We sell robot kits to schools and hobbyists, and customers build arms, legs and pan-tilt heads from one repeated joint. We need a dual-shaft digital servo, with a shaft on each face and the two brackets that join it to its neighbours, made for us under contract.

1. Volume: 50,000 a year.
2. Torque: 16 kg·cm class. At 7.2 V it must reach 1.77 N·m at stall and draw about 23 W.
3. Speed: 60° in 0.15 s or less, unloaded, at 7.2 V.
4. Duty: lift, lower and hold 0.5 kg at 100 mm from the axis, in any attitude, without a pause. Use is indoors and dry, up to 40 °C.
5. Travel: 90° each way from brackets in line. Free play at the output under 1°.
6. Children will turn the link by hand with the power off, as far as it goes. Nothing inside may break, and at power-up the joint must know where it is.
7. Size, lead aside: at most 75 mm between the two link faces, 70 mm across the shafts over the screw heads, and 22 mm thick. Mass at most 105 g.
8. Our links take four M2.5 screws on a 10 mm square, at both ends of the joint.
9. Our existing arms and wheels must fit the driven shaft: 25-tooth servo spline, 5.9 mm across, with an M3 centre thread.
10. Supply 4.8 to 8.4 V. Command pulses of 500 to 2500 µs, neutral at 1500 µs, at 50 to 330 Hz. The lead ends in a three-way servo plug of 2.54 mm pitch, whose contacts carry 3.5 A, and reaches a hub 250 mm away.
11. Owners must be able to remove and refit the brackets with ordinary cross-head screwdrivers.

The maker should be a builder of small geared drives. Such a firm and its suppliers can cast, forge, machine, press and extrude metals, mould plastics, rubber and metal powder, cut and harden gears, plate, and assemble electronics. It buys motors, sensors, bearings and fasteners from catalogues.

---

**What the joint has to carry**

Two loads matter. At stall the gears, output shaft and driven bracket arm see 1.77 N·m. In daily use 0.5 kg at 100 mm gives 0.49 N·m, either about the output axis or, with the joint on its side, tilting the link across it.

**The second shaft is a fixed stub**

The output runs in two ball bearings whose centres are 11.3 mm apart. Alone, they would take the tilting load as 0.49 / 0.0113 = 43 N each. A support on the far face, 43 mm from the upper bearing, cuts that to 11 N. A driven shaft right through the case would do this too, but it would have to pass the position sensor and the board. The long bracket already ties both sides together, so a 4.8 mm stub moulded on the rear cover is enough. An idler horn turns on it in an acetal bush. The bush has up to 0.15 mm of play per side, so the ball bearings take the first share.

**Motor beside the output**

A motor in line with the output, with planetary gears, would shorten the case. It would also need about a dozen planets and would take the place on the axis where a sensor can read the output directly. I stand a 16 × 20 mm brushed motor beside the output instead, 20.1 mm away. The inside of the case is 16.5 mm wide and the case 20 mm. A 20 mm motor would need 23.5 mm, over the limit.

**Four meshes to 262 : 1**

The motor gives 10 mN·m at 3.2 A and runs at 20,000 rpm free. With 68% gear efficiency, an estimate, the torque needs at least 1.77 / (0.010 × 0.68) = 260 : 1. The speed allows at most 300 : 1. A worm would lock against a child's hand, so I use spur gears that can be driven backwards. Three meshes would need wheels of 77 teeth, 23 mm across at module 0.3. Four meshes fit: three of 51 : 12 and one of 41 : 12, which is 262 : 1.

At stall the last mesh carries 1.77 / 0.0082 = 216 N. Over 3.4 mm of face at module 0.4, with a form factor of 0.35, that is about 450 MPa in the tooth roots, so both gears are of case-hardened steel, 16MnCr5 or its moulded equivalent. At module 0.3 it would be 600 MPa. With about 9% lost in each mesh, the third wheel carries 10 × 4.25² × 0.91² / 1.8 = 83 N and is of the same steel. The wheel before it carries 21 N, or 170 MPa, so the first two wheels can be brass and alike.

The pinions are turned and hobbed; the wheels are blanked, broached and hobbed, then pressed over the pinions' teeth.

**Folding the train round the output**

The first and third gears share one pin, 10.6 mm from the output. The third wheel reaches to 2.74 mm from the output axis, so the output shaft has a 4.8 mm neck there, which leaves 0.34 mm. The neck sees 82 MPa in torsion at stall, and the spline over its M3 thread 89 MPa.

The output gear is metal injection moulded with its teeth, spline and inner recess. The neck and thread are then cut, and the bearing seats ground. Its lower bearing sits inside the hub, on a hollow spigot of the case.

**Steel pins in a nylon case**

I estimate 195 N from the shared pin on the front cover at stall. A bare 2 mm pin would press on 1.9 mm of nylon with 51 MPa. Brass bushes of 5.5 mm bring that to 19 MPa, and ribs lead it to both side walls. The pins are hardened and ground.

**A case in three sections**

A deck must carry the motor from below and the gears from above, so a tub with one lid won't do. The case is a middle section with two covers, 40.5 mm high without its bosses. At 50,000 a year moulds pay. The material is PA6-GF30, with 1.2 mm cover walls and 0.5° of draft. Die-cast aluminium would shed heat better at about twice the density. Four 32 mm screws run from the front into the rear cover.

**Knowing the angle after a hand has turned it**

An end stop inside would have to withstand the hand's force, so there is none. The long web meets the case at 138° each way. The potentiometer sits on the output axis, turns endlessly and reads 165° each way, so it reads wherever the link can rest. An acetal coupler grips its flats without play and lets it slide, which keeps thrust off the wiper.

**Brackets and horns**

Both brackets are 2 mm 5052-H32 sheet, stamped and bent. Only the driven arm passes torque, so stall twists the long web: 3.3 × 1770 / (14 × 2²) = 104 MPa at its middle hole, if the link is bolted on beyond it, against a shear yield of about 110 MPa. That margin is thin and leaves out the hole's notch, so the sheet must go to 2.5 mm, at 67 MPa, with longer horn screws, and be tested. At 1.5 mm it would be 180 MPa. The horns are turned from 6061-T6. Their M2.5 threads are only about 0.8 diameters long and take 0.3 N·m at most.

**Current, heat and the lead**

The board lies under the motor and is soldered to its tabs. It limits the motor to 3.3 A, below the plug's 3.5 A. Lifting the 0.5 kg takes 0.49 / (262 × 0.68) = 2.8 mN·m, or 0.88 A. Lowering takes about 0.4 A, as friction helps. That averages 0.9 W in 1.9 Ω. At an estimated 50 K/W the winding runs 45 K above the room, or nearly 60 K once the warm copper's higher resistance is counted. Against a lasting block the controller cuts back.

The 320 mm lead leaves beside the axis through a squeezed TPE relief and arches over the long web. Three thin wires join the potentiometer to the board, with a loop of slack for soldering.

**Assembly and service**

1. Fit the potentiometer, motor, board and strain relief from the rear, and close the rear cover.
2. Lay in the first gear, the lower bearing and the output gear.
3. Slide the third gear sideways into the neck and drop in its pin. The second gear and its pin follow.
4. Close the front cover, with its bushes and upper bearing already pressed in, and drive the case screws.
5. Screw on the short bracket, then the horns and the long bracket.

The brackets come off without opening the case.

**Check against the brief**

- Volume: moulds, dies and hobbed gears suit 50,000 a year.
- Stall torque: 0.010 × 262 × 0.68 = 1.78 N·m at 7.2 × 3.2 = 23 W. There is almost no margin, and the efficiency is an estimate: to be tested. At 100 °C the winding has about 2.5 Ω and passes only 2.9 A, for 1.6 N·m: a miss, which calls for a motor under 1.7 Ω cold.
- Speed: 20,000 / 262 = 76 rpm, or 0.13 s for 60° before gear drag, which may take up to an eighth of the speed. To be tested.
- Continuous 0.5 kg: about 100 °C in the winding by estimate, in a room at 40 °C. To be tested. That averages lifting and lowering: a lasting hold at 0.88 A would mean about 150 °C, so the controller must ease the current to the least that holds, which isn't shown yet. The drive's full rating of 0.6 N·m would mean nearly 140 °C there, so it is for cooler rooms or work with pauses.
- Travel: met, as the link is free to 138° each way. That the lead stays slack at both ends is to be tested.
- Free play: about 0.8° estimated. It depends on moulded seats held to ±0.04 and ±0.05 mm. The driven horn's 0.03 mm play on its spline adds 0.6° unless the shaft screw clamps it fast, so the tightening torque must be worked out. To be tested.
- Turning by hand: no inner stop, and the angle is read throughout with the long bracket on. With another arm or a wheel, 30° of the full turn is not read, a miss. At power-up the board is therefore to turn such an arm slowly out of that gap, always the same way, and stop if no reading comes within two seconds; this is still to be programmed and tested, and the buyer asked whether it will do. Tooth strength under a sharp blow is to be tested.
- Size: 65.5 mm of 75 between link faces, 60.4 mm of 70 over the screw heads, 20 mm of 22 thick. Met, also with the long bracket in 2.5 mm sheet, which adds at most 1 mm.
- Mass: 93 g of 105 g, or about 96 g with the thicker long bracket. Met.
- Link holes and spline: met, with 2.7 mm holes on a 10 mm square in both webs, and 25 teeth, 5.9 mm across, over an M3 thread. Each bracket must be screwed to its link before the servo goes in, as the servo blocks the screwdriver.
- Plug: met, with three ways at 2.54 mm and at most 3.4 A on 3.5 A contacts. Supply and pulses: the board is laid out for them, but this is to be tested with its firmware. The lead leaves 70 mm beyond the hub's distance for its arch.
- Service: all screws are cross-head. The short bracket's screws and the idler screw cut their threads in nylon, and the horns' threads are short, so repeated refitting is to be tested.

There is no brake, so the link comes down when power goes, and it can hit a child's hand. Left free it would drop, so the board is to short the motor for about the first ten seconds without power. The circuit isn't in the model yet and must be added before release. As the supply fails, the controller switches the bridge off and charges a small capacitor. This holds on two transistors that join both motor tabs to ground, until a resistor has drained it. The controller charges it only if command pulses have come since power-up: one turn a second by hand makes 262 × 60 × 7.2 / 20,000 = 5.7 V in the motor, which can wake the board and would otherwise start the short anew. At 0.4 × 1.9 = 0.76 V the 0.5 kg then sinks at 20,000 × 0.76 / 7.2 / 262 = 8 rpm, or 48° a second. After that it lets go, as half a turn in a second by hand would meet 0.49 × 180 / 48 = 1.8 N·m, as much as stall; the sinking, and that a fast turn within the ten seconds spares the teeth and the long web, are to be tested.

Trade-offs I accept: there are no seals, as use is dry. Still open: nothing ties the lead to the moving bracket, so the builder must leave it slack until the web gets a clip.

design.py (build123d, millimetres) builds the pieces and their assembly, and ends with product, the parts list, where each made piece names the folder of its shop programs. Its other words: bodies: what moves as one, the first standing still; joins: how the copies of a body hold; joints: a tree, each at 0 in the pose drawn; couples: gears, screws, belts and cables; cables: drawn only; order: each copy with the way it comes from, and how far; show: about six seconds of the product at work; stands: false if it is held, hung or bolted down; mounted: what a wall, door or bench holds; part_of: the larger machine; yearly: how many are made in a year; spec: the ratings, loads, sizes and flows of such a product; drives: what moves each axis; tools: tool points with their payload; tolerances: datums, sizes and fits that matter, by piece. Part 1 of 2:

FILE: design.py
"""Dual-shaft digital servo with its long and short U bracket: one revolute joint for a small robot.

Sizes are given in the servo's frame: z along the output axis from the rear face, x toward the motor."""
import math

from build123d import *


# Case
CASE_L, CASE_W, CASE_H, CASE_R = 40, 20, 40.5, 1.5
AXIS_IN = 10  # from the cable end to the output axis
CASE_MID = CASE_L / 2 - AXIS_IN
REAR_SEAM, FRONT_SEAM = 11, 28
FRONT_H = CASE_H - FRONT_SEAM
SEAM_EDGE = 0.15
BEVEL_H, BEVEL_W, BEVEL_BLEND = 1.5, 0.8, 1
BOSS_D, BOSS_TOP_D, BOSS_H, BOSS_EDGE = 13, 12.4, 1.5, 0.8
CORNER_IN = 2.5  # case screws, from the side and end faces
NOTCH_DEPTH = 2
DRAFT = 0.5
WALL, ROOF = 1.2, 1.3
LIP_L, LIP_H, LIP_T, LIP_IN, LIP_PLAY = 29, 1, 0.85, 0.9, 0.05
MIDDLE_END_WALL = 1.4
POST_R, MIDDLE_POST_R, POST_BLEND, FLOOR_BLEND = 1.95, 2.1, 0.6, 0.35
RIB = 1
LEAD_IN = 0.3
SCREW_HOLE_D, PILOT_D, PILOT_DEPTH = 2.2, 1.6, 4.8  # for 2 mm tapping screws
SPARE_X, SPARE_D, SPARE_DEPTH = 9.5, 2.5, 1.6  # blind hole in the rear face
CORNERS = [(CASE_MID + i * (CASE_L / 2 - CORNER_IN), j * (CASE_W / 2 - CORNER_IN)) for i in (-1, 1) for j in (-1, 1)]

# Fixing patterns
FIX_X, FIX_SQUARE = 20, 15
HORN_PCD = 14
REAR_FIX = [(FIX_X + i * FIX_SQUARE / 2, j * FIX_SQUARE / 2) for i in (-1, 1) for j in (-1, 1)]
FRONT_FIX = [(FIX_X, HORN_PCD / 2), (FIX_X, -HORN_PCD / 2), (FIX_X + HORN_PCD / 2, 0)]
HORN_FIX = [(HORN_PCD / 2, 0), (0, HORN_PCD / 2), (-HORN_PCD / 2, 0), (0, -HORN_PCD / 2)]

# Horns
HORN_D, HORN_T, HORN_HUB_D, HORN_EDGE = 20, 2, 9, 0.2
HORN_THREAD, HORN_SINK_D = 2.5, 2.9  # 0.8 d long in the thin disc: 0.3 N m at most on these screws
DRIVEN_FACE, DRIVEN_H = 48, 5.5
IDLER_FACE, IDLER_H = -5, 3.3
CENTRE_THREAD, CENTRE_HOLE_D = 3, 3.2
SPLINE = dict(module=0.22, teeth=25, shift=-0.1, angle=30)  # 25T servo spline, 5.9 across
SPLINE_L, SPLINE_PILOT_D = 4, 5.1
CHIP_ROOM_D, CHIP_ROOM_W = 6.1, 0.7
STUB_D, STUB_PILOT_D = 4.8, 2
IDLER_BORE, IDLER_SEAT_D, IDLER_RECESS_D, IDLER_RECESS = 5.1, 7, 8, 1
IDLER_FLANGE_D, IDLER_FLANGE_T = 7.8, 0.8

# Fits, on the diameter: acetal against metal, knurled brass in the case, the second pin in its hood
PLASTIC_PRESS, BUSH_PRESS, PIN_PRESS = 0.08, 0.05, 0.02
# The still bearing rings are pressed to their shoulders in the mouldings, which yield; the turning rings slide on ground steel
COVER_PRESS, SPIGOT_PRESS, RING_PLAY = 0.05, 0.03, 0.01
PEG_PLAY = 0.05
# The moulded seats of gears and coupler: plus or minus on the small ones and on the MR106's, and the zone of their axes
SEAT_BAND, COVER_SEAT_BAND, SEAT_POSITION = 0.04, 0.05, 0.11
# Play along the axes: gears, pins and the output shaft each lie between two mouldings
GEAR_FLOAT, PIN_FLOAT, OUTPUT_FLOAT, END_PLAY = 0.3, 0.2, 0.2, 0.05

# Brackets
SHEET, BRACKET_W = 2, 20
BEND_R = 2  # one thickness
LONG_REACH, SHORT_REACH = 28, 37.5  # from the axis to the outer faces of the webs
ARM_HOLE_D, WEB_HOLE_D, LINK_HOLE_D = 8, 6, 2.7
WEB_PITCH, LONG_WEB_ROWS, SHORT_WEB_ROWS = 10, 4, 2
FLANGE_CORNER_R = 1.5

# Gear train: three meshes of 51 : 12 and one of 41 : 12 give 262 : 1
FAST_PINION = dict(module=0.3, teeth=12, shift=0.45)
FAST_WHEEL = dict(module=0.3, teeth=51, shift=-0.3)
THIRD_PINION = dict(module=0.4, teeth=12, shift=0.4)
OUTPUT_WHEEL = dict(module=0.4, teeth=41, shift=-0.4)
BACKLASH = 0.02  # off the teeth of each gear
KEY_PLAY = 0.03  # across a tooth in a toothed bore
LAST_CENTRES, FAST_CENTRES = 10.6, 9.5
MIDDLE_X, MOTOR_X = LAST_CENTRES, LAST_CENTRES + FAST_CENTRES
PIN_D, BUSH_BORE, GEAR_BORE = 1.99, 2, 2.01  # ground pins in reamed bores; the quench moves a pinion's bore by 0.002
GEAR_EDGE, BORE_EDGE = 0.1, 0.2
MOTOR_PINION_L = 2.1
# Compound gears: the wheel sits on the pinion's teeth, which are turned down to "seat" there; a thrust face keeps it from coming off
FIRST = dict(pinion=FAST_PINION, wheel=FAST_WHEEL, length=5.3, face=1.2, seat=3.94, press=0.04, pilot=3.4)
SECOND = dict(FIRST, length=7.4)
THIRD = dict(pinion=THIRD_PINION, wheel=FAST_WHEEL, length=5.8, face=1.9, seat=5.02, press=0.02, pilot=4.4)
# At stall the middle pin puts 195 N on its bush in the cover and 100 N on that in the deck: 19 and 15 MPa on their seats
BUSH_D, PIN_BUSH_L, BUSH_NOSE_D, BUSH_NOSE = 5.5, 2.4, 3, 0.3  # the nose lies inside the second pinion's roots, clear of the third wheel's tips
BUSH_TIE_W, BUSH_RIB = 3, 0.8

# Levels inside the case
BOARD_Z, BOARD_T = 2.8, 0.8
BOARD_TOP = BOARD_Z + BOARD_T
MOTOR_D, MOTOR_L = 16, 20
DECK_UNDER, DECK_T = BOARD_TOP + MOTOR_L, 1.7
DECK_TOP = DECK_UNDER + DECK_T
DECK_RIB_W, DECK_RIB_H = 1.4, 1.5
FIRST_Z = DECK_TOP + BUSH_NOSE + GEAR_FLOAT / 3
THIRD_Z = FIRST_Z + FIRST["length"] + GEAR_FLOAT / 3
THIRD_TOP = THIRD_Z + THIRD["length"]
PIN_BUSH_Z = THIRD_TOP + GEAR_FLOAT / 3 + BUSH_NOSE
MOTOR_PINION_Z = 25
HOOD_D, HOOD_UNDER, HOOD_TOP, HOOD_BACK = 7.4, 27.3, 29, 0.9
HOOD_BOSS_D, HOOD_BOSS_TOP, HOOD_BOSS_BACK = 4.6, 29.3, 1.55
SECOND_Z = HOOD_BOSS_TOP + GEAR_FLOAT / 2
SECOND_PIN_Z, PIN_TOP = 27.8, PIN_BUSH_Z + PIN_BUSH_L - PIN_FLOAT
MIDDLE_PIN_L, SECOND_PIN_L = round(PIN_TOP - DECK_UNDER, 2), round(PIN_TOP - SECOND_PIN_Z, 2)

# Output shaft and its bearings
UPPER_BEARING = dict(bore=6, outer=10, width=2.5)  # MR106
LOWER_BEARING = dict(bore=5, outer=9, width=2.5)  # MR95
JOURNAL_D, BEARING_SEAT_D = UPPER_BEARING["bore"] - RING_PLAY, LOWER_BEARING["outer"] + RING_PLAY
COVER_SEAT_D, SPIGOT_D = UPPER_BEARING["outer"] - COVER_PRESS, LOWER_BEARING["bore"] + SPIGOT_PRESS
RING = 0.55  # radial depth of a bearing's rings
LOWER_BEARING_Z, UPPER_BEARING_Z = 27.4, 38.7
SPIGOT_TOP, COVER_SHOULDER = LOWER_BEARING_Z + LOWER_BEARING["width"], UPPER_BEARING_Z + UPPER_BEARING["width"]
HUB_SHOULDER, COLLAR_TOP = SPIGOT_TOP + OUTPUT_FLOAT / 2, UPPER_BEARING_Z - OUTPUT_FLOAT / 2
OUTPUT_HUB_D, OUTPUT_TEETH_Z, OUTPUT_FACE = 13, 31, 3.5
OUTPUT_TEETH_TOP = OUTPUT_TEETH_Z + OUTPUT_FACE
OUTPUT_TEETH_EDGE = 0.6  # chamfer under the tips, which clears the first pinion at both ends of their floats
NECK_D, NECK_Z, NECK_TOP, COLLAR_D = 4.8, OUTPUT_TEETH_TOP + GEAR_EDGE, 37.3, 6.8
INNER_RELIEF_D, INNER_RELIEF = 8, 0.3
SHAFT_END = DRIVEN_FACE - DRIVEN_H + SPLINE_L
SPLINE_RUN, ROOT_R = SPLINE_L + 0.3, 0.5
SHAFT_THREAD_L, SHAFT_DRILL_D, SHAFT_DRILL_L = 5.3, 2.5, 6.3
SPIGOT_BASE_D, SPIGOT_BORE, SPIGOT_RIB_L, SPIGOT_RIB_W, SPIGOT_RIB_H, WHEEL_ROOM_D = 6, 2.8, 5.5, 1.4, 1.8, 16.1
SHAFT_HOLE_D, BEARING_RING_D = 8.6, 12.4

# Coupler
COUPLER_Z = HUB_SHOULDER + INNER_RELIEF
COUPLER_SEAT_D, COUPLER_FLATS, COUPLER_BASE = 5.4, 4.2, 1
COUPLER_HOLE_D, COUPLER_HOLE_FLATS = 3, 1.8
FINGER_L, FINGER_W, FINGER_T, FINGER_GRIP = 1.6, 2, 0.8, 0.1
POCKET_D, POCKET_DEPTH = 4, 3.3

# Motor, potentiometer and board
MOTOR_SHAFT_D, MOTOR_KNURL_D, MOTOR_BOSS_D, MOTOR_BOSS_H, MOTOR_SCREW_Y = 2, 2.04, 5, 1.2, 5.5
MOTOR_KEY_X, MOTOR_KEY_D, MOTOR_KEY_H = -5, 1.5, 1  # the third hole in the motor's face
MOTOR_EDGE, MOTOR_THREAD_L, MOTOR_END_WALL, MOTOR_BEARING_PLAY = 0.6, 3, 1, 0.03
MAGNET_BORE, ROTOR_ROOM_IN, ROTOR_ROOM_L = 11.4, 3.5, 14
ARMATURE_D, ARMATURE_L, COMMUTATOR_D, SLOT_W = 10.8, 9.5, 4, 1.2
SMALL_THREAD, SMALL_HOLE_D, SMALL_PILOT_D = 1.6, 1.8, 1.25
TAB_Y, TAB_W, TAB_T, TAB_L, TAB_HOLE_D = 6.2, 1.5, 0.3, 1.5, 1.8
POT_SIDE, POT_H, POT_EAR_Y, POT_EAR_T, POT_BOSS_D = 9, 4, 6.3, 0.8, 3.2
POT_COLLAR_D, POT_COLLAR_H = 4.5, 0.8
POT_SHAFT_D, POT_FLATS, POT_FLATS_L, POT_WALL, WIPER_D = 2.5, 1.6, 3.5, 1, 6.8
POT_Z = DECK_UNDER - 0.1 - POT_H
POT_LUG_Y, POT_LUG_L, POT_WIRE_D, POT_PITCH = 2.8, 2, 0.7, 2.2
POT_PAD_X, POT_PAD_Y, POT_PAD_HOLE = 3, 6.6, 0.8
POT_SLACK = ((3.6, 7.2, (-1, 0.15)), (0, 10.6, (0, 1)), (1.4, 14.1, (0.6, 0.8)))  # y, z and heading of the wires' loop
BOARD_IN, BOARD_CLEAR = 1.6, 0.3
LEG_X, LEG_Y, LEG_T, LEG_W = -3.5, 6.8, 1.4, 3
BOARD_HOLE_D, BOARD_PEG_L = 1.3, 1.3
BOARD_PEGS = [(LEG_X, LEG_Y), (LEG_X, -LEG_Y)]
LEDGE_X, LEDGE_L = 23.5, 1.3
LEAD_PAD_X, LEAD_PITCH, LEAD_PAD_HOLE = -2.2, 2.2, 1

# Lead and strain relief
WIRE_D, LEAD_Z = 1.5, 8.4
RELIEF_NECK, RELIEF_INNER, RELIEF_COLLAR, RELIEF_FLANGE, RELIEF_TIP = (5.8, 3.2), (7, 4.2), (6.2, 3.8), (7, 4.6), (5.8, 2.8)  # wide, high
RELIEF_INNER_L, RELIEF_COLLAR_L, RELIEF_FLANGE_L, RELIEF_TAPER_L = 1, 1.1, 1.3, 4
RELIEF_R, RELIEF_STEP = 0.5, 0.5
RELIEF_GROOVE = WALL + 0.1
RELIEF_SQUEEZE = 0.4  # the neck is this much higher than its notch, so that the closed case grips the lead
PLUG_L, PLUG_W, PLUG_T, PLUG_PITCH, PLUG_KEY = 14, 7.8, 2.6, 2.54, 0.5  # JR servo socket
PLUG_ENTRY, PLUG_CONTACT, PLUG_WINDOW, PLUG_WINDOW_X = (6, 1.7, 1.7), (12, 0.9, 0.9), (3, 1.4, 0.8), 9

# Screws: thread, length, head diameter, head height
HORN_SCREW = (HORN_THREAD, 4, 4.5, 1.7)  # JIS B 1111
BRACKET_SCREW = (2, 6, 3.5, 1.3)  # JIS B 1122
CASE_SCREW = (2, 32, 3.5, 1.3)
IDLER_SCREW = (2.5, 6, 4.5, 0.8)
SHAFT_SCREW = (CENTRE_THREAD, 6, 5.6, 2.4)
MOTOR_SCREW = (SMALL_THREAD, 4, 3.2, 1.3)
POT_SCREW = (SMALL_THREAD, 4, 3, 1.1)
WASHER_BORE, WASHER_D, WASHER_T = 2.7, 6, 0.5  # ISO 7089 M2.5

ON_BASE = (Align.CENTER, Align.CENTER, Align.MIN)
UNDER_TOP = (Align.CENTER, Align.CENTER, Align.MAX)
SLOPE = math.tan(math.radians(DRAFT))


# ---------------------------------------------------------------- sketches and outlines

def polar(radius, angle):
    return radius * math.cos(angle), radius * math.sin(angle)


def tip_d(gear):
    return gear["module"] * (gear["teeth"] + 2 + 2 * gear["shift"])


def root_d(gear):
    return gear["module"] * (gear["teeth"] - 2.5 + 2 * gear["shift"])


def half_tooth(gear, radius, thinner):
    """Half the angle that an involute tooth takes up at this radius."""
    pressure, pitch_r = math.radians(gear.get("angle", 20)), gear["module"] * gear["teeth"] / 2
    local = math.acos(min(1, pitch_r * math.cos(pressure) / radius))
    thickness = gear["module"] * (math.pi / 2 + 2 * gear["shift"] * math.tan(pressure)) - thinner
    return thickness / 2 / pitch_r + math.tan(pressure) - pressure - math.tan(local) + local


def gear_sketch(gear):
    """Involute teeth with rounded roots; one tooth points along +x."""
    tip, root, step = tip_d(gear) / 2, root_d(gear) / 2, 2 * math.pi / gear["teeth"]
    foot = root + 0.2 * gear["module"]
    flank = [(r, half_tooth(gear, r, BACKLASH)) for r in (foot, (foot + tip) / 2, tip)]
    rise, fall = ([polar(r, side * half) for r, half in flank] for side in (-1, 1))
    with BuildLine(mode=Mode.PRIVATE) as tooth:
        ThreePointArc(*rise)
        ThreePointArc(rise[2], (tip, 0), fall[2])
        ThreePointArc(*fall[::-1])
        ThreePointArc(fall[0], polar(root, step / 2), polar(foot, step - flank[0][1]))
    with BuildSketch() as sketch:
        make_face([edge.rotate(Axis.Z, math.degrees(k * step)) for k in range(gear["teeth"]) for edge in tooth.edges()])
    return sketch.sketch


def broach_outline(gear, pilot_d, land_d):
    """Corners of a toothed bore that takes these teeth, from inside the pilot hole out to the lands."""
    step, inner, outer = 2 * math.pi / gear["teeth"], pilot_d / 2 - 0.03, land_d / 2
    flank = [(r, half_tooth(gear, r, BACKLASH - KEY_PLAY)) for r in (inner, (inner + outer) / 2, outer)]
    tooth = [(r, -half) for r, half in flank] + [(outer, 0)] + flank[::-1]
    return [polar(r, k * step + angle) for k in range(gear["teeth"]) for r, angle in tooth]


def toothed_bore(gear, pilot_d, land_d):
    with BuildSketch() as sketch:
        Polygon(*broach_outline(gear, pilot_d, land_d), align=None)
        Circle(pilot_d / 2)
    return sketch.sketch


def flatted(d, flats):
    """A round with two flats, which face along x."""
    with BuildSketch() as sketch:
        Circle(d / 2)
        Rectangle(flats, 2 * d, mode=Mode.INTERSECT)
    return sketch.sketch


def cut_back(z, d, back):
    """A round on the motor's axis, cut off toward the first wheel."""
    with BuildSketch(Plane.XY.offset(z)) as sketch:
        with Locations((MOTOR_X, 0)):
            Circle(d / 2)
        with Locations((MOTOR_X - back, 0)):
            Rectangle(d, d, align=(Align.MAX, Align.CENTER), mode=Mode.SUBTRACT)
    return sketch.sketch


def half_section(corners):
    """The face to revolve about z, from its (radius, z) corners."""
    with BuildSketch(Plane.XZ) as sketch:
        Polygon(*corners, align=None)
    return sketch.sketch


def case_plan(z=0, inset=0):
    with BuildSketch(Plane.XY.offset(z)) as sketch:
        with Locations((CASE_MID, 0)):
            RectangleRounded(CASE_L - 2 * inset, CASE_W - 2 * inset, max(CASE_R - inset, POST_BLEND))
    return sketch.sketch


def corner_plan(z, radius):
    """Four corner pieces, each rounded to this radius about its case screw."""
    with BuildSketch(Plane.XY.offset(z)) as sketch:
        with Locations((CASE_MID, 0)), GridLocations(CASE_L, CASE_W, 2, 2):
            RectangleRounded(2 * (CORNER_IN + radius), 2 * (CORNER_IN + radius), radius)
    return sketch.sketch


def room_plan(z, side_wall, end_wall, post_r):
    """The inside of the case, round the four corner posts."""
    with BuildSketch(Plane.XY.offset(z)) as sketch:
        with Locations((CASE_MID, 0)):
            Rectangle(CASE_L - 2 * end_wall, CASE_W - 2 * side_wall)
        add(corner_plan(0, post_r), mode=Mode.SUBTRACT)
        on_wall = lambda v: abs(v.X - CASE_MID) > CASE_L / 2 - end_wall - 0.01 or abs(v.Y) > CASE_W / 2 - side_wall - 0.01
        fillet(sketch.vertices().filter_by(on_wall), POST_BLEND)
    return sketch.sketch


def lip_plan(z, play=0):
    """The band between the posts from which the middle case's two side lips are cut; with play, their rebates in a cover."""
    with BuildSketch(Plane.XY.offset(z)) as sketch:
        with Locations((CASE_MID, 0)):
            Rectangle(LIP_L + 2 * play, CASE_W - 2 * (LIP_IN - play))
    return sketch.sketch


def tapered(plan, height, angle=DRAFT):
    """A plan raised along z with drafted sides; it narrows upward, or widens if the angle is negative."""
    with BuildPart() as prism:
        extrude(plan, height, dir=(0, 0, 1))
        sides = prism.faces().filter_by(lambda face: abs(face.normal_at().Z) < 0.5)
        draft(sides, Plane.XY.offset(plan.center().Z), angle)
    return prism.part


def room(plan, height):
    """What a mould's core takes out: drafted, and rounded where it meets the far wall."""
    with BuildPart() as core:
        add(tapered(plan, height))
        fillet(core.faces().sort_by(Axis.Z)[-1].edges(), FLOOR_BLEND)
    return core.part


def drafted(d, z, root):
    """A boss or core pin of diameter d at z that widens with the draft toward its root."""
    ends = sorted([(z, d / 2), (root, d / 2 + abs(root - z) * SLOPE)])
    return Solid.make_cone(ends[0][1], ends[1][1], abs(root - z), Plane.XY.offset(ends[0][0]))


def side_boss(z, x, y, d):
    """The plan of a boss at x, y that runs into the nearer side wall."""
    wall = math.copysign(CASE_W / 2 - WALL + 0.2, y)
    back = math.copysign(d / 2, y)
    with BuildSketch(Plane.XY.offset(z)) as sketch:
        with BuildLine():
            Polyline((x - d / 2, y), (x - d / 2, wall), (x + d / 2, wall), (x + d / 2, y))
            ThreePointArc((x + d / 2, y), (x, y - back), (x - d / 2, y))
        make_face()
    return sketch.sketch


def rims(part, z, radius):
    """The circular edges of this radius at this height."""
    return part.edges().filter_by(GeomType.CIRCLE).filter_by(lambda e: abs(e.radius - radius) < 0.03 and abs(e.arc_center.Z - z) < 1e-3)


# ---------------------------------------------------------------- case

def cover_blank(height):
    """The outside of either cover, standing on its seam: drafted walls, bevelled top and the boss on the axis."""
    with BuildPart() as blank:
        extrude(case_plan(), height, taper=DRAFT)
        top = blank.faces().sort_by(Axis.Z)[-1]
        chamfer(top.edges(), BEVEL_W, BEVEL_H, reference=top)
        fillet(blank.edges().filter_by_position(Axis.Z, height - BEVEL_H - 0.1, height - BEVEL_H + 0.1), BEVEL_BLEND)
        chamfer(blank.faces().sort_by(Axis.Z)[0].edges(), SEAM_EDGE)
        with Locations((0, 0, height)):
            Cone(BOSS_D / 2, BOSS_TOP_D / 2, BOSS_H, align=ON_BASE)
        fillet(blank.faces().sort_by(Axis.Z)[-1].edges(), BOSS_EDGE)
    return blank.part


def make_front_cover():
    ceiling, notch_floor = FRONT_H - ROOF, FRONT_H - NOTCH_DEPTH
    ring_z, bush_z = UPPER_BEARING_Z - LEAD_IN - FRONT_SEAM, PIN_BUSH_Z - FRONT_SEAM
    with BuildPart() as cover:
        add(cover_blank(FRONT_H))
        add(room(room_plan(0, WALL, WALL, POST_R), ceiling), mode=Mode.SUBTRACT)
        extrude(lip_plan(0, LIP_PLAY), LIP_H + LIP_PLAY, mode=Mode.SUBTRACT)
        # Notches for the heads of the case screws, on pads
        extrude(corner_plan(notch_floor - WALL, CORNER_IN + RIB) & case_plan(notch_floor - WALL, RIB), WALL + NOTCH_DEPTH - ROOF)
        extrude(corner_plan(notch_floor, CORNER_IN), NOTCH_DEPTH, mode=Mode.SUBTRACT)
        with Locations(CORNERS):
            add(drafted(SCREW_HOLE_D, 0, notch_floor), mode=Mode.SUBTRACT)
        # Bosses and pilot holes for the short bracket
        boss_z = FRONT_H - PILOT_DEPTH - RIB
        for side in (-1, 1):
            add(tapered(side_boss(boss_z, FIX_X, side * HORN_PCD / 2, 2 * POST_R), ceiling - boss_z, -DRAFT))
        with BuildSketch(Plane.XY.offset(boss_z), mode=Mode.PRIVATE) as end_boss:
            with Locations(FRONT_FIX[2]):
                Circle(POST_R)
                Rectangle(POST_R + 0.1, 2 * POST_R, align=(Align.MIN, Align.CENTER))
        add(tapered(end_boss.sketch, ceiling - boss_z, -DRAFT))
        with Locations([(x, y, FRONT_H) for x, y in FRONT_FIX]):
            Cylinder(PILOT_D / 2, PILOT_DEPTH, align=UNDER_TOP, mode=Mode.SUBTRACT)
        # Seat of the MR106 bearing
        with Locations((0, 0, ring_z)):
            Cylinder(BEARING_RING_D / 2, ceiling - ring_z, align=ON_BASE)
            with Locations((MIDDLE_X / 2, 0)):
                Box(MIDDLE_X / 2, BUSH_TIE_W, ceiling - ring_z, align=ON_BASE)
            Cylinder(COVER_SEAT_D / 2, LEAD_IN + UPPER_BEARING["width"], align=ON_BASE, mode=Mode.SUBTRACT)
            Cylinder(SHAFT_HOLE_D / 2, FRONT_H, align=ON_BASE, mode=Mode.SUBTRACT)
        chamfer(rims(cover.part, ring_z, COVER_SEAT_D / 2), LEAD_IN)
        # Seats of the two pin bushes; ribs lead the middle pin's load to both side walls
        with BuildSketch(Plane.XY.offset(bush_z + LEAD_IN)):
            with Locations((MIDDLE_X, 0)):
                Rectangle(BUSH_RIB, CASE_W - 2 * RIB)
                Rectangle(FAST_CENTRES, BUSH_RIB, align=(Align.MIN, Align.CENTER))
        extrude(amount=ceiling - bush_z - LEAD_IN)
        with Locations((MIDDLE_X, 0, bush_z), (MOTOR_X, 0, bush_z)):
            Cylinder(BUSH_D / 2 + WALL, ceiling - bush_z, align=ON_BASE)
            Cylinder(BUSH_D / 2, PIN_BUSH_L, align=ON_BASE, mode=Mode.SUBTRACT)
        chamfer(rims(cover.part, bush_z, BUSH_D / 2), LEAD_IN)
    return cover.part


def make_rear_cover():
    """Stands on its seam like the front cover, so its z runs toward the rear."""
    floor, board = REAR_SEAM - ROOF, REAR_SEAM - BOARD_Z
    stub_end = REAR_SEAM - IDLER_FACE - END_PLAY
    with BuildPart() as cover:
        add(cover_blank(REAR_SEAM))
        add(room(room_plan(0, WALL, WALL, POST_R), floor), mode=Mode.SUBTRACT)
        extrude(lip_plan(0, LIP_PLAY), LIP_H + LIP_PLAY, mode=Mode.SUBTRACT)
        # Notch for the strain relief
        with BuildSketch(Plane.YZ.offset(-AXIS_IN)):
            depth = REAR_SEAM - LEAD_Z + RELIEF_NECK[1] / 2
            Trapezoid(RELIEF_NECK[0] + 2 * depth * SLOPE, depth, 90 - DRAFT, align=(Align.CENTER, Align.MIN))
        extrude(amount=2 * WALL, both=True, mode=Mode.SUBTRACT)
        # Pilot holes: the corner ones take the case screws from inside and the bracket screws from outside
        boss_z = REAR_SEAM - PILOT_DEPTH - RIB
        for x, y in REAR_FIX[:2]:
            add(tapered(side_boss(boss_z, x, y, 2 * POST_R), floor - boss_z, -DRAFT))
        with Locations([(x, y, REAR_SEAM) for x, y in REAR_FIX[:2]]):
            Cylinder(PILOT_D / 2, PILOT_DEPTH, align=UNDER_TOP, mode=Mode.SUBTRACT)
        with Locations(CORNERS):
            Cylinder(PILOT_D / 2, REAR_SEAM, align=ON_BASE, mode=Mode.SUBTRACT)
        chamfer(rims(cover.part, 0, PILOT_D / 2), LEAD_IN)
        # Two ledges clamp the board to the middle case's legs; two more and the boss of the spare hole back it under the motor
        for x, ledge in ((LEG_X, board), (LEDGE_X, board + BOARD_CLEAR)):
            with Locations([(x, side * (CASE_W / 2 - WALL - LEDGE_L / 2 + 0.1), ledge) for side in (-1, 1)]):
                Box(RIB, LEDGE_L, floor - ledge, align=ON_BASE)
        with Locations((SPARE_X, 0, floor)):
            Cylinder(SPARE_D / 2 + RIB, floor - board - BOARD_CLEAR, align=UNDER_TOP)
        with Locations((SPARE_X, 0, REAR_SEAM)):
            Cylinder(SPARE_D / 2, SPARE_DEPTH, align=UNDER_TOP, mode=Mode.SUBTRACT)
        # The boss is cored out between four ribs
        with BuildSketch(Plane.XY.offset(floor)):
            Circle(BOSS_D / 2 - BOSS_H)
            Circle(STUB_D / 2, mode=Mode.SUBTRACT)
            with PolarLocations(0, 2, angular_range=180):
                Rectangle(BOSS_D, RIB, mode=Mode.SUBTRACT)
        extrude(amount=ROOF, mode=Mode.SUBTRACT)
        # Stub for the idler horn
        with Locations((0, 0, stub_end)):
            Cylinder(STUB_D / 2, stub_end - REAR_SEAM - BOSS_H, align=UNDER_TOP)
            Cylinder(STUB_PILOT_D / 2, stub_end - floor, align=UNDER_TOP, mode=Mode.SUBTRACT)
        chamfer(rims(cover.part, stub_end, STUB_D / 2), LEAD_IN)
    return cover.part


def make_middle_case():
    bottom, top = REAR_SEAM - LIP_H, FRONT_SEAM + LIP_H
    with BuildPart() as case:
        extrude(case_plan(REAR_SEAM), FRONT_SEAM - REAR_SEAM, taper=DRAFT)
        extrude(lip_plan(bottom), top - bottom)
        with Locations((-AXIS_IN, 0, bottom)):  # tongue that shuts the cable notch
            Box(WALL, RELIEF_NECK[0] - 2 * LIP_PLAY, LIP_H, align=(Align.MIN, Align.CENTER, Align.MIN))
        # Motor room under the deck, gear well above it
        add(room(room_plan(bottom, LIP_IN + LIP_T, MIDDLE_END_WALL, MIDDLE_POST_R), DECK_UNDER - bottom), mode=Mode.SUBTRACT)
        extrude(room_plan(DECK_TOP, LIP_IN + LIP_T, MIDDLE_END_WALL, MIDDLE_POST_R), top - DECK_TOP, mode=Mode.SUBTRACT)
        with Locations(CORNERS):
            add(drafted(SCREW_HOLE_D, DECK_UNDER, REAR_SEAM), mode=Mode.SUBTRACT)
            add(drafted(SCREW_HOLE_D, DECK_UNDER, FRONT_SEAM), mode=Mode.SUBTRACT)
        # Spigot for the MR95 bearing, on a ribbed base that clears the first wheel
        with BuildSketch(Plane.XY.offset(DECK_TOP)):
            Circle(SPIGOT_BASE_D / 2)
            with Locations((MIDDLE_X, 0)):
                Circle(WHEEL_ROOM_D / 2, mode=Mode.SUBTRACT)
        extrude(amount=LOWER_BEARING_Z - DECK_TOP)
        with BuildSketch(Plane.XY.offset(DECK_TOP)):
            with PolarLocations(SPIGOT_RIB_L / 2, 3, start_angle=90, angular_range=270):
                SlotOverall(SPIGOT_RIB_L, SPIGOT_RIB_W)
        extrude(amount=SPIGOT_RIB_H)
        with Locations((0, 0, LOWER_BEARING_Z)):
            Cylinder(SPIGOT_D / 2, LOWER_BEARING["width"], align=ON_BASE)
        chamfer(rims(case.part, SPIGOT_TOP, SPIGOT_D / 2), LEAD_IN)
        add(drafted(SPIGOT_BORE, SPIGOT_TOP, DECK_UNDER), mode=Mode.SUBTRACT)
        # Seat and screw bosses of the potentiometer
        with Locations((0, 0, DECK_UNDER)):
            Cylinder(POT_COLLAR_D / 2 + LIP_PLAY, POT_COLLAR_H, align=ON_BASE, mode=Mode.SUBTRACT)
        chamfer(rims(case.part, DECK_UNDER, POT_COLLAR_D / 2 + LIP_PLAY), LEAD_IN)
        ear_z = POT_Z + POT_EAR_T
        for side in (-1, 1):
            add(tapered(side_boss(ear_z, 0, side * POT_EAR_Y, POT_BOSS_D), DECK_UNDER - ear_z, -DRAFT))
        with Locations((0, POT_EAR_Y, ear_z), (0, -POT_EAR_Y, ear_z)):
            Cylinder(SMALL_PILOT_D / 2, POT_H, align=ON_BASE, mode=Mode.SUBTRACT)
        # Seat of the deck bush; the bush and the middle pin stand on a rib that runs from wall to wall
        with Locations((MIDDLE_X, 0, DECK_UNDER)):
            Box(DECK_RIB_W, CASE_W - 2 * WALL, DECK_RIB_H, align=UNDER_TOP)
            Cylinder(BUSH_D / 2, DECK_T, align=ON_BASE, mode=Mode.SUBTRACT)
        chamfer(rims(case.part, DECK_TOP, BUSH_D / 2), LEAD_IN)
        # Two legs carry the board's free end and locate it by their pegs
        for x, y in BOARD_PEGS:
            with BuildSketch(Plane.XY.offset(BOARD_TOP), mode=Mode.PRIVATE) as leg:
                with Locations((x, y)):
                    Rectangle(LEG_T, LEG_W)
            add(tapered(leg.sketch, DECK_UNDER - BOARD_TOP, -DRAFT))
            with Locations((x, y, BOARD_TOP)):
                Cylinder((BOARD_HOLE_D - PEG_PLAY) / 2, BOARD_PEG_L, align=UNDER_TOP)
        chamfer(rims(case.part, BOARD_TOP - BOARD_PEG_L, (BOARD_HOLE_D - PEG_PLAY) / 2), LEAD_IN)
        # A peg clocks the motor, so that it fits one way round only
        with Locations((MOTOR_X + MOTOR_KEY_X, 0, DECK_UNDER)):
            Cylinder((MOTOR_KEY_D - PEG_PLAY) / 2, MOTOR_KEY_H, align=UNDER_TOP)
        chamfer(rims(case.part, DECK_UNDER - MOTOR_KEY_H, (MOTOR_KEY_D - PEG_PLAY) / 2), LEAD_IN)
        # Hood over the motor pinion, open toward the first wheel. It holds the foot of the second pin, whose head stands in the cover's bush;
        # at stall both meshes push the foot toward the closed side with 14 N, which is 7 MPa
        add(tapered(cut_back(DECK_TOP, HOOD_D, HOOD_BACK), HOOD_TOP - DECK_TOP))
        extrude(cut_back(HOOD_UNDER, HOOD_BOSS_D, HOOD_BOSS_BACK), HOOD_BOSS_TOP - HOOD_UNDER)
        with Locations((MOTOR_X, 0, HOOD_UNDER)):
            Cylinder(MOTOR_BOSS_D / 2, HOOD_UNDER - DECK_UNDER, align=UNDER_TOP, mode=Mode.SUBTRACT)
        chamfer(rims(case.part, DECK_UNDER, MOTOR_BOSS_D / 2), LEAD_IN)
        with Locations((MOTOR_X, 0, SECOND_PIN_Z)):
            Cylinder((PIN_D - PIN_PRESS) / 2, HOOD_D, align=ON_BASE, mode=Mode.SUBTRACT)
        chamfer(rims(case.part, HOOD_BOSS_TOP, (PIN_D - PIN_PRESS) / 2), BORE_EDGE)
        with Locations((MOTOR_X, MOTOR_SCREW_Y, DECK_UNDER), (MOTOR_X, -MOTOR_SCREW_Y, DECK_UNDER)):
            Cylinder(SMALL_HOLE_D / 2, DECK_T, align=ON_BASE, mode=Mode.SUBTRACT)
    return case.part


def make_strain_relief():
    """Origin on the end face of the case; the lead runs along x."""
    outward = Plane((0, 0, 0), x_dir=(0, 1, 0), z_dir=(-1, 0, 0))
    neck = (RELIEF_NECK[0], RELIEF_NECK[1] + RELIEF_SQUEEZE)
    with BuildPart() as relief:
        for start, length, size in ((-RELIEF_GROOVE - RELIEF_INNER_L, RELIEF_INNER_L, RELIEF_INNER), (-RELIEF_GROOVE, RELIEF_GROOVE, neck),
                                    (0, RELIEF_COLLAR_L, RELIEF_COLLAR), (RELIEF_COLLAR_L, RELIEF_FLANGE_L, RELIEF_FLANGE)):
            with BuildSketch(outward.offset(start)):
                RectangleRounded(*size, RELIEF_R)
            extrude(amount=length)
        with BuildSketch(outward.offset(RELIEF_COLLAR_L + RELIEF_FLANGE_L)):
            RectangleRounded(*(size - RELIEF_STEP for size in RELIEF_FLANGE), RELIEF_R)
        with BuildSketch(outward.offset(RELIEF_COLLAR_L + RELIEF_FLANGE_L + RELIEF_TAPER_L)):
            RectangleRounded(*RELIEF_TIP, RELIEF_R)
        loft(ruled=True)
        with BuildSketch(outward):
            SlotOverall(3 * WIRE_D, WIRE_D)
        extrude(amount=AXIS_IN, both=True, mode=Mode.SUBTRACT)
    return relief.part


# ---------------------------------------------------------------- horns and brackets

def horn_outline(height):
    """(radius, z) of a horn's outside, from the outer face at z = 0 to the end of the hub."""
    rim, hub = HORN_D / 2, HORN_HUB_D / 2
    return [(rim - HORN_EDGE, 0), (rim, HORN_EDGE), (rim, HORN_T - HORN_EDGE), (rim - HORN_EDGE, HORN_T), (hub, HORN_T), (hub, height - HORN_EDGE), (hub - HORN_EDGE, height)]


def make_driven_horn():
    web = DRIVEN_H - SPLINE_L
    with BuildPart() as horn:
        revolve(half_section([(CENTRE_HOLE_D / 2, 0), *horn_outline(DRIVEN_H), (SPLINE_PILOT_D / 2 + LEAD_IN, DRIVEN_H), (SPLINE_PILOT_D / 2, DRIVEN_H - LEAD_IN),
                              (SPLINE_PILOT_D / 2, web), (CENTRE_HOLE_D / 2, web)]), Axis.Z)
        with Locations((0, 0, web)):
            Cylinder(CHIP_ROOM_D / 2, CHIP_ROOM_W, align=ON_BASE, mode=Mode.SUBTRACT)
        extrude(Pos(Z=DRIVEN_H) * toothed_bore(SPLINE, SPLINE_PILOT_D - 0.02, tip_d(SPLINE) + KEY_PLAY), SPLINE_L - CHIP_ROOM_W, dir=(0, 0, -1), mode=Mode.SUBTRACT)
        with Locations([(x, y, HORN_T) for x, y in HORN_FIX]):
            CounterSinkHole(HORN_THREAD / 2, HORN_SINK_D / 2, counter_sink_angle=90)
    return horn.part


def make_idler_horn():
    with BuildPart() as horn:
        revolve(half_section([(IDLER_RECESS_D / 2, 0), *horn_outline(IDLER_H), (IDLER_SEAT_D / 2, IDLER_H), (IDLER_SEAT_D / 2, IDLER_RECESS + HORN_EDGE),
                              (IDLER_SEAT_D / 2 + HORN_EDGE, IDLER_RECESS), (IDLER_RECESS_D / 2, IDLER_RECESS)]), Axis.Z)
        with Locations([(x, y, HORN_T) for x, y in HORN_FIX]):
            CounterSinkHole(HORN_THREAD / 2, HORN_SINK_D / 2, counter_sink_angle=90)
    return horn.part


def make_idler_bush():
    """Origin under the flange."""
    length = IDLER_H - IDLER_RECESS
    with BuildPart() as bush:
        Cylinder((IDLER_SEAT_D + PLASTIC_PRESS) / 2, length, align=ON_BASE)
        chamfer(bush.edges().sort_by(Axis.Z)[-1], HORN_EDGE)
        Cylinder(IDLER_FLANGE_D / 2, IDLER_FLANGE_T, align=UNDER_TOP)
        Hole(IDLER_BORE / 2)
        chamfer(rims(bush.part, length, IDLER_BORE / 2), HORN_EDGE)
    return bush.part


def channel(web_x, tip_x, low, high):
    """A U of sheet: the outer face of the web at web_x, the inner faces of the arms at z = low and high."""
    way = math.copysign(1, tip_x - web_x)
    with BuildPart() as bent:
        with BuildSketch(Plane.XZ):
            with BuildLine():
                FilletPolyline((tip_x, low), (web_x + way * SHEET, low), (web_x + way * SHEET, high), (tip_x, high), radius=BEND_R)
                FilletPolyline((tip_x, low - SHEET), (web_x, low - SHEET), (web_x, high + SHEET), (tip_x, high + SHEET), radius=BEND_R + SHEET)
                Line((tip_x, low), (tip_x, low - SHEET))
                Line((tip_x, high), (tip_x, high + SHEET))
            make_face()
        extrude(amount=BRACKET_W / 2, both=True)
    return bent.part


def web_holes(x, middle, rows):
    """The pattern by which one joint is screwed to the next."""
    with BuildSketch(Plane((x, 0, middle), x_dir=(0, 1, 0), z_dir=(1, 0, 0))) as sketch:
        Circle(WEB_HOLE_D / 2)
        with GridLocations(WEB_PITCH, WEB_PITCH, 2, rows):
            Circle(LINK_HOLE_D / 2)
    return sketch.sketch


def make_long_bracket():
    with BuildPart() as bracket:
        add(channel(-LONG_REACH, 0, IDLER_FACE, DRIVEN_FACE))
        with Locations((0, 0, IDLER_FACE - SHEET), (0, 0, DRIVEN_FACE)):
            Cylinder(BRACKET_W / 2, SHEET, align=ON_BASE)
            Cylinder(ARM_HOLE_D / 2, SHEET, align=ON_BASE, mode=Mode.SUBTRACT)
            with Locations(HORN_FIX):
                Cylinder(LINK_HOLE_D / 2, SHEET, align=ON_BASE, mode=Mode.SUBTRACT)
        extrude(web_holes(-LONG_REACH, (IDLER_FACE + DRIVEN_FACE) / 2, LONG_WEB_ROWS), SHEET, mode=Mode.SUBTRACT)
    return bracket.part


def make_short_bracket():
    with BuildPart() as bracket:
        add(channel(SHORT_REACH, FIX_X, 0, CASE_H))
        with Locations((FIX_X, 0, CASE_H)):  # round front flange
            Cylinder(BRACKET_W / 2, SHEET, align=ON_BASE)
            with Locations(HORN_FIX):
                Cylinder(SCREW_HOLE_D / 2, SHEET, align=ON_BASE, mode=Mode.SUBTRACT)
        with BuildSketch(Plane.XY.offset(-SHEET)):  # square rear flange
            with Locations((FIX_X, 0)):
                RectangleRounded(BRACKET_W, BRACKET_W, FLANGE_CORNER_R)
        extrude(amount=SHEET)
        with Locations([(x, y, 0) for x, y in REAR_FIX]):
            Cylinder(SCREW_HOLE_D / 2, SHEET, align=UNDER_TOP, mode=Mode.SUBTRACT)
        with Locations((FIX_X, 0)):
            Hole(ARM_HOLE_D / 2)
        extrude(web_holes(SHORT_REACH - SHEET, CASE_H / 2, SHORT_WEB_ROWS), SHEET, mode=Mode.SUBTRACT)
    return bracket.part


# ---------------------------------------------------------------- gear train

def pinion_outline(gear, length, face=0, seat=0):
    """(radius, z) of a pinion's blank; the wheel's seat starts at z = 0. The motor pinion, which has none, takes its mate over a lead-in."""
    tip, nose = tip_d(gear) / 2, GEAR_EDGE if seat else LEAD_IN
    start = [(seat / 2 - GEAR_EDGE, 0), (seat / 2, GEAR_EDGE), (seat / 2, face), (tip, face)] if seat else [(tip - GEAR_EDGE, 0), (tip, GEAR_EDGE)]
    return start + [(tip, length - nose), (tip - nose, length)]


def pinion(gear, bore, length, face=0, seat=0):
    outline = pinion_outline(gear, length, face, seat)
    with BuildPart() as piece:
        revolve(half_section([(bore / 2, BORE_EDGE), (bore / 2 + BORE_EDGE, 0), *outline, (bore / 2 + BORE_EDGE, length), (bore / 2, length - BORE_EDGE)]), Axis.Z)
        extrude(tooth_gaps(gear), length, dir=(0, 0, 1), mode=Mode.SUBTRACT)
    return piece.part


def tooth_gaps(gear):
    with BuildSketch() as sketch:
        Circle(tip_d(gear) / 2 + gear["module"])
        add(gear_sketch(gear), mode=Mode.SUBTRACT)
    return sketch.sketch


def compound_pinion(pair):
    return pinion(pair["pinion"], GEAR_BORE, pair["length"], pair["face"], pair["seat"])


def compound_wheel(pair):
    with BuildPart() as wheel:
        with BuildSketch():
            add(gear_sketch(pair["wheel"]))
            add(toothed_bore(pair["pinion"], pair["pilot"], pair["seat"] - pair["press"]), mode=Mode.SUBTRACT)
        extrude(amount=pair["face"], dir=(0, 0, 1))
    return wheel.part


def make_motor_pinion():
    return pinion(FAST_PINION, MOTOR_SHAFT_D, MOTOR_PINION_L)


def make_first_pinion():
    return compound_pinion(FIRST)


def make_second_pinion():
    return compound_pinion(SECOND)


def make_third_pinion():
    return compound_pinion(THIRD)


def make_brass_wheel():
    """The wheel of the first and of the second gear."""
    return compound_wheel(FIRST)


def make_third_wheel():
    return compound_wheel(THIRD)


def output_blank(stock=0):
    """The output gear before its neck and thread are cut, with stock left on both bearing seats."""
    hub, tip, spline = OUTPUT_HUB_D / 2, tip_d(OUTPUT_WHEEL) / 2, tip_d(SPLINE) / 2
    journal, seat = JOURNAL_D / 2 + stock, BEARING_SEAT_D / 2 - stock
    recess = [(0, COUPLER_Z), (INNER_RELIEF_D / 2, COUPLER_Z), (INNER_RELIEF_D / 2, HUB_SHOULDER), (seat, HUB_SHOULDER), (seat, LOWER_BEARING_Z + LEAD_IN), (seat + LEAD_IN, LOWER_BEARING_Z)]
    outside = [(hub - HORN_EDGE, LOWER_BEARING_Z), (hub, LOWER_BEARING_Z + HORN_EDGE), (hub, OUTPUT_TEETH_Z),
               (tip - OUTPUT_TEETH_EDGE, OUTPUT_TEETH_Z), (tip, OUTPUT_TEETH_Z + OUTPUT_TEETH_EDGE), (tip, OUTPUT_TEETH_TOP),
               (COLLAR_D / 2, OUTPUT_TEETH_TOP), (COLLAR_D / 2, COLLAR_TOP), (journal, COLLAR_TOP), (journal, COVER_SHOULDER), (spline, COVER_SHOULDER + LEAD_IN),
               (spline, SHAFT_END - LEAD_IN), (spline - LEAD_IN, SHAFT_END), (0, SHAFT_END)]
    with BuildPart() as blank:
        revolve(half_section(recess + outside), Axis.Z)
        fillet(rims(blank.part, OUTPUT_TEETH_Z, hub), ROOT_R)
        # Seat for the coupler's base, and a pocket in which its fingers stand free
        extrude(Pos(Z=COUPLER_Z) * flatted(COUPLER_SEAT_D, COUPLER_FLATS), COUPLER_BASE, mode=Mode.SUBTRACT)
        with Locations((0, 0, COUPLER_Z)):
            Cylinder(POCKET_D / 2, POCKET_DEPTH, align=ON_BASE, mode=Mode.SUBTRACT)
        fillet(rims(blank.part, COUPLER_Z + POCKET_DEPTH, POCKET_D / 2), LEAD_IN)
        extrude(Pos(Z=OUTPUT_TEETH_Z) * tooth_gaps(OUTPUT_WHEEL), OUTPUT_FACE, dir=(0, 0, 1), mode=Mode.SUBTRACT)
        extrude(Pos(Z=SHAFT_END) * tooth_gaps(SPLINE), SPLINE_RUN, dir=(0, 0, -1), mode=Mode.SUBTRACT)
    return blank.part


def make_output_gear():
    with BuildPart() as gear:
        add(output_blank())
        with BuildSketch(Plane.XZ):  # neck, in which the third wheel runs
            with Locations((NECK_D / 2, NECK_Z)):
                RectangleRounded(NECK_D / 2, NECK_TOP - NECK_Z, ROOT_R, align=Align.MIN)
        revolve(axis=Axis.Z, mode=Mode.SUBTRACT)
        with Locations((0, 0, SHAFT_END)):
            Hole(CENTRE_THREAD / 2, SHAFT_THREAD_L)
            Hole(SHAFT_DRILL_D / 2, SHAFT_DRILL_L)
    return gear.part


def make_coupler():
    """The base is pressed into the output gear. Two fingers spring on the potentiometer's flats with 4 N each: they turn it
    without play, and slide along it at 2 N, so that the bearings take the thrust."""
    root, tip = COUPLER_HOLE_FLATS / 2, (POT_FLATS - FINGER_GRIP) / 2
    with BuildPart() as coupler:
        extrude(flatted(COUPLER_SEAT_D + PLASTIC_PRESS, COUPLER_FLATS + PLASTIC_PRESS), COUPLER_BASE)
        chamfer(coupler.faces().sort_by(Axis.Z)[-1].edges(), LEAD_IN)
        extrude(flatted(COUPLER_HOLE_D, COUPLER_HOLE_FLATS), COUPLER_BASE, mode=Mode.SUBTRACT)
        chamfer(coupler.faces().sort_by(Axis.Z)[0].inner_wires()[0].edges(), LEAD_IN)
        with BuildSketch(Plane.XZ):
            Polygon((root, COUPLER_BASE), (root + FINGER_T, COUPLER_BASE), (tip + FINGER_T, COUPLER_BASE + FINGER_L), (tip, COUPLER_BASE + FINGER_L), align=None)
            mirror(about=Plane.YZ)
        extrude(amount=FINGER_W / 2, both=True)
    return coupler.part


def bush_outline(length):
    """(radius, z) of a bush's outside; the nose, on which the gear runs, lies under z = 0."""
    nose, seat = BUSH_NOSE_D / 2, (BUSH_D + BUSH_PRESS) / 2
    return [(nose, -BUSH_NOSE), (nose, 0), (seat, 0), (seat, length - BORE_EDGE), (seat - BORE_EDGE, length)]


def brass_bush(length):
    # The seat's knurl is drawn plain
    with BuildPart() as bush:
        revolve(half_section([(BUSH_BORE / 2, LEAD_IN - BUSH_NOSE), (BUSH_BORE / 2 + LEAD_IN, -BUSH_NOSE), *bush_outline(length), (BUSH_BORE / 2, length)]), Axis.Z)
    return bush.part


def make_pin_bush():
    return brass_bush(PIN_BUSH_L)


def make_deck_bush():
    return brass_bush(DECK_T)


def gear_pin(length):
    with BuildPart() as pin:
        Cylinder(PIN_D / 2, length, align=ON_BASE)
        chamfer(pin.edges().filter_by(GeomType.CIRCLE), LEAD_IN)
    return pin.part


def make_middle_pin():
    return gear_pin(MIDDLE_PIN_L)


def make_second_pin():
    return gear_pin(SECOND_PIN_L)


# ---------------------------------------------------------------- board

LEAD_PADS = [(LEAD_PAD_X, k * LEAD_PITCH) for k in (1, 0, -1)]  # ground, supply, signal
POT_PADS = [(POT_PAD_X + k * POT_PITCH, POT_PAD_Y) for k in (1, 0, -1)]  # ground, wiper, 3.3 V
POT_LUGS = [(k * POT_PITCH, POT_LUG_Y) for k in (1, 0, -1)]
MOTOR_PADS = [(MOTOR_X, TAB_Y), (MOTOR_X, -TAB_Y)]


def board_plan():
    with BuildSketch() as plan:
        with Locations((CASE_MID, 0)):
            Rectangle(CASE_L - 2 * BOARD_IN, CASE_W - 2 * BOARD_IN)
        add(corner_plan(0, POST_R + BOARD_CLEAR), mode=Mode.SUBTRACT)
        for x, y in REAR_FIX[:2]:
            add(side_boss(0, x, y, 2 * (POST_R + BOARD_CLEAR)), mode=Mode.SUBTRACT)
    return plan.sketch

def make_control_board():
    with BuildPart() as board:
        extrude(board_plan(), BOARD_T)
        for pads, hole in ((LEAD_PADS, LEAD_PAD_HOLE), (POT_PADS, POT_PAD_HOLE), (MOTOR_PADS, TAB_HOLE_D), (BOARD_PEGS, BOARD_HOLE_D)):
            with Locations(pads):
                Hole(hole / 2)
    return board.part


# ---------------------------------------------------------------- bought parts

def make_motor_can():
    """Origin on the front face."""
    with BuildPart() as can:
        Cylinder(MOTOR_D / 2, MOTOR_L, align=UNDER_TOP)
        fillet(can.edges().sort_by(Axis.Z)[-1], MOTOR_EDGE)
        Cylinder((MOTOR_BOSS_D - MOTOR_BEARING_PLAY) / 2, MOTOR_BOSS_H, align=ON_BASE)
        with Locations((0, 0, -ROTOR_ROOM_IN)):
            Cylinder(MAGNET_BORE / 2, ROTOR_ROOM_L, align=UNDER_TOP, mode=Mode.SUBTRACT)
        with Locations((0, 0, MOTOR_END_WALL - MOTOR_L)):
            Cylinder((MOTOR_SHAFT_D + MOTOR_BEARING_PLAY) / 2, 2 * MOTOR_L, align=ON_BASE, mode=Mode.SUBTRACT)
        with Locations((0, MOTOR_SCREW_Y), (0, -MOTOR_SCREW_Y)):
            Cylinder(SMALL_THREAD / 2, MOTOR_THREAD_L, align=UNDER_TOP, mode=Mode.SUBTRACT)
        with Locations((MOTOR_KEY_X, 0)):
            Cylinder(MOTOR_KEY_D / 2, 2 * MOTOR_KEY_H, align=UNDER_TOP, mode=Mode.SUBTRACT)
        with Locations((0, TAB_Y, -MOTOR_L), (0, -TAB_Y, -MOTOR_L)):
            Box(TAB_W, TAB_T, TAB_L, align=UNDER_TOP)
    return can.part


def make_motor_rotor():
    """Shaft with its knurl, commutator and three-pole armature."""
    tail, knurl = MOTOR_END_WALL + END_PLAY - MOTOR_L, MOTOR_PINION_Z - DECK_UNDER
    with BuildPart() as rotor:
        with Locations((0, 0, tail)):
            Cylinder(MOTOR_SHAFT_D / 2, knurl + MOTOR_PINION_L - tail, align=ON_BASE)
        with Locations((0, 0, knurl)):
            Cylinder(MOTOR_KNURL_D / 2, MOTOR_PINION_L - LEAD_IN, align=ON_BASE)
        with Locations((0, 0, -ROTOR_ROOM_IN - END_PLAY)):
            Cylinder(COMMUTATOR_D / 2, ROTOR_ROOM_L - 2 * END_PLAY, align=UNDER_TOP)
        with BuildSketch(Plane.XY.offset(-ROTOR_ROOM_IN - MOTOR_END_WALL)):
            Circle(ARMATURE_D / 2)
            with PolarLocations(ARMATURE_D / 2, 3):
                Rectangle(ARMATURE_D / 2, SLOT_W, mode=Mode.SUBTRACT)
        extrude(amount=-ARMATURE_L)
    return rotor.part


def make_pot_body():
    """Origin under the body."""
    with BuildPart() as body:
        with BuildSketch():
            RectangleRounded(POT_SIDE, POT_SIDE, POT_WALL)
        extrude(amount=POT_H)
        with BuildSketch():
            SlotCenterToCenter(2 * POT_EAR_Y, POT_BOSS_D, rotation=90)
            with Locations((0, POT_EAR_Y), (0, -POT_EAR_Y)):
                Circle(SMALL_HOLE_D / 2, mode=Mode.SUBTRACT)
        extrude(amount=POT_EAR_T)
        Cylinder(POT_COLLAR_D / 2, POT_H + POT_COLLAR_H, align=ON_BASE)
        with Locations((0, 0, POT_WALL)):
            Cylinder(WIPER_D / 2 + 0.2, POT_H - 2 * POT_WALL, align=ON_BASE, mode=Mode.SUBTRACT)
            Cylinder(POT_SHAFT_D / 2 + 0.02, 2 * POT_H, align=ON_BASE, mode=Mode.SUBTRACT)
        with Locations(POT_LUGS):
            Box(POT_WALL, TAB_T, POT_LUG_L, align=UNDER_TOP)
    return body.part


def make_pot_shaft():
    """Wiper disc and flatted shaft."""
    top = COUPLER_Z + POCKET_DEPTH - LEAD_IN - POT_Z
    with BuildPart() as shaft:
        with Locations((0, 0, POT_WALL + END_PLAY)):
            Cylinder(WIPER_D / 2, POT_H - 2 * (POT_WALL + END_PLAY), align=ON_BASE)
            Cylinder(POT_SHAFT_D / 2, top - POT_WALL - END_PLAY, align=ON_BASE)
        with Locations((0, 0, top)), PolarLocations((POT_FLATS + POT_SHAFT_D) / 2, 2):
            Box(POT_SHAFT_D, POT_SHAFT_D, POT_FLATS_L, align=UNDER_TOP, mode=Mode.SUBTRACT)
        chamfer(shaft.faces().sort_by(Axis.Z)[-1].edges(), LEAD_IN)
    return shaft.part


def bearing_ring(bearing, outer):
    # The outer ring is drawn with the balls' room, which a gap parts from the inner ring
    race = bearing["bore"] / 2 + RING
    with BuildPart() as ring:
        Cylinder(bearing["outer"] / 2 if outer else race, bearing["width"], align=ON_BASE)
        Hole(race + 0.03 if outer else bearing["bore"] / 2)
        seat = bearing["outer" if outer else "bore"] / 2
        chamfer(rims(ring.part, 0, seat) + rims(ring.part, bearing["width"], seat), GEAR_EDGE)
    return ring.part


def make_screw(d, length, head_d, head_h, point=0.3):
    """Cross-recessed pan head screw; the origin is under the head."""
    with BuildPart() as screw:
        Cylinder(head_d / 2, head_h, align=ON_BASE)
        fillet(screw.edges().sort_by(Axis.Z)[-1], 0.6 * head_h)
        Cylinder(d / 2, length, align=UNDER_TOP)
        chamfer(screw.edges().sort_by(Axis.Z)[0], point)
        with BuildSketch(Plane.XZ):
            Polygon((-0.3 * head_d, head_h), (-0.08 * head_d, 0.15 * head_h), (0.08 * head_d, 0.15 * head_h), (0.3 * head_d, head_h), align=None)
        wing = extrude(amount=0.07 * head_d, both=True, mode=Mode.SUBTRACT)
        add(wing.rotate(Axis.Z, 90), mode=Mode.SUBTRACT)
    return screw.part


def make_washer():
    with BuildPart() as washer:
        Cylinder(WASHER_D / 2, WASHER_T, align=ON_BASE)
        Hole(WASHER_BORE / 2)
    return washer.part


def make_plug():
    """Origin on the floor under the wires' entry; the contacts face +x."""
    with BuildPart() as plug:
        Box(PLUG_L, PLUG_W, PLUG_T, align=(Align.MIN, Align.CENTER, Align.MIN))
        chamfer(plug.edges().filter_by(Axis.X).group_by(Axis.Z)[-1], PLUG_KEY)  # the bevels key it
        with GridLocations(0, PLUG_PITCH, 1, 3):
            with Locations((0, 0, PLUG_T / 2)):
                Box(*PLUG_ENTRY, mode=Mode.SUBTRACT)
            with Locations((PLUG_L, 0, PLUG_T / 2)):
                Box(*PLUG_CONTACT, mode=Mode.SUBTRACT)
            with Locations((PLUG_WINDOW_X, 0, PLUG_T)):
                Box(*PLUG_WINDOW, mode=Mode.SUBTRACT)
    return plug.part


# ---------------------------------------------------------------- places

SERVO = Pos(0, -CASE_H / 2, CASE_W / 2) * Rot(-90, 0, 0)
FRONT, REAR, ALONG = [0, 1, 0], [0, -1, 0], [1, 0, 0]


def at(x, y, z, turn=0):
    return SERVO * Pos(x, y, z) * Rot(0, 0, turn)


def flipped(x, y, z, turn=0):
    """As at(), with the piece's z toward the rear."""
    return at(x, y, z, turn) * Rot(180, 0, 0)


def point(x, y, z):
    return [round(v, 3) for v in at(x, y, z).position]


def meshed(turn, gear, mate, toward):
    """The turn at which a mate that lies in this direction shows a gap to the gear's tooth."""
    return (toward + 180 + 180 / mate["teeth"] - (turn - toward) * gear["teeth"] / mate["teeth"]) % (360 / mate["teeth"])


THIRD_TURN = meshed(0, OUTPUT_WHEEL, THIRD_PINION, 0)
SECOND_TURN = meshed(THIRD_TURN, FAST_WHEEL, FAST_PINION, 0)
FIRST_TURN = meshed(SECOND_TURN, FAST_WHEEL, FAST_PINION, 180)
MOTOR_TURN = meshed(FIRST_TURN, FAST_WHEEL, FAST_PINION, 0)

# The 320 mm lead arches over the long web and lies in bends on the floor: what carries it, the ribbon's middle, its heading and its roll (90: on edge)
# Nothing ties it to the long link: the web only pushes it up, and leaves it behind on the way down
LEAD_START = AXIS_IN + RELIEF_COLLAR_L + RELIEF_FLANGE_L + RELIEF_TAPER_L
LEAD_Y = LEAD_Z - CASE_H / 2
LEAD_ARCH = [("case", (-LEAD_START, LEAD_Y, CASE_W / 2), (-1, 0, 0), 90), ("case", (-22.9, -12, 13.8), (-0.55, 0.05, 0.85), 60),
             ("case", (-24.9, -8.3, 21.1), (0, 0.75, 0.65), 85), ("long link", (-29, 1.3, 23.7), (-0.6, 0.8, -0.05), 20),
             ("case", (-42, 9.5, 22), (-1, 0.2, -0.25), 10), ("case", (-54.5, 7.5, 15), (-0.75, -0.35, -0.55), 10), ("case", (-66, -3, 5), (-0.45, -0.75, -0.45), 5)]
LOOP_X, LOOP_Y, LOOP_R = -70, 40, 9
PLUG_AT = (LOOP_X - 4 * LOOP_R, -30, 0)
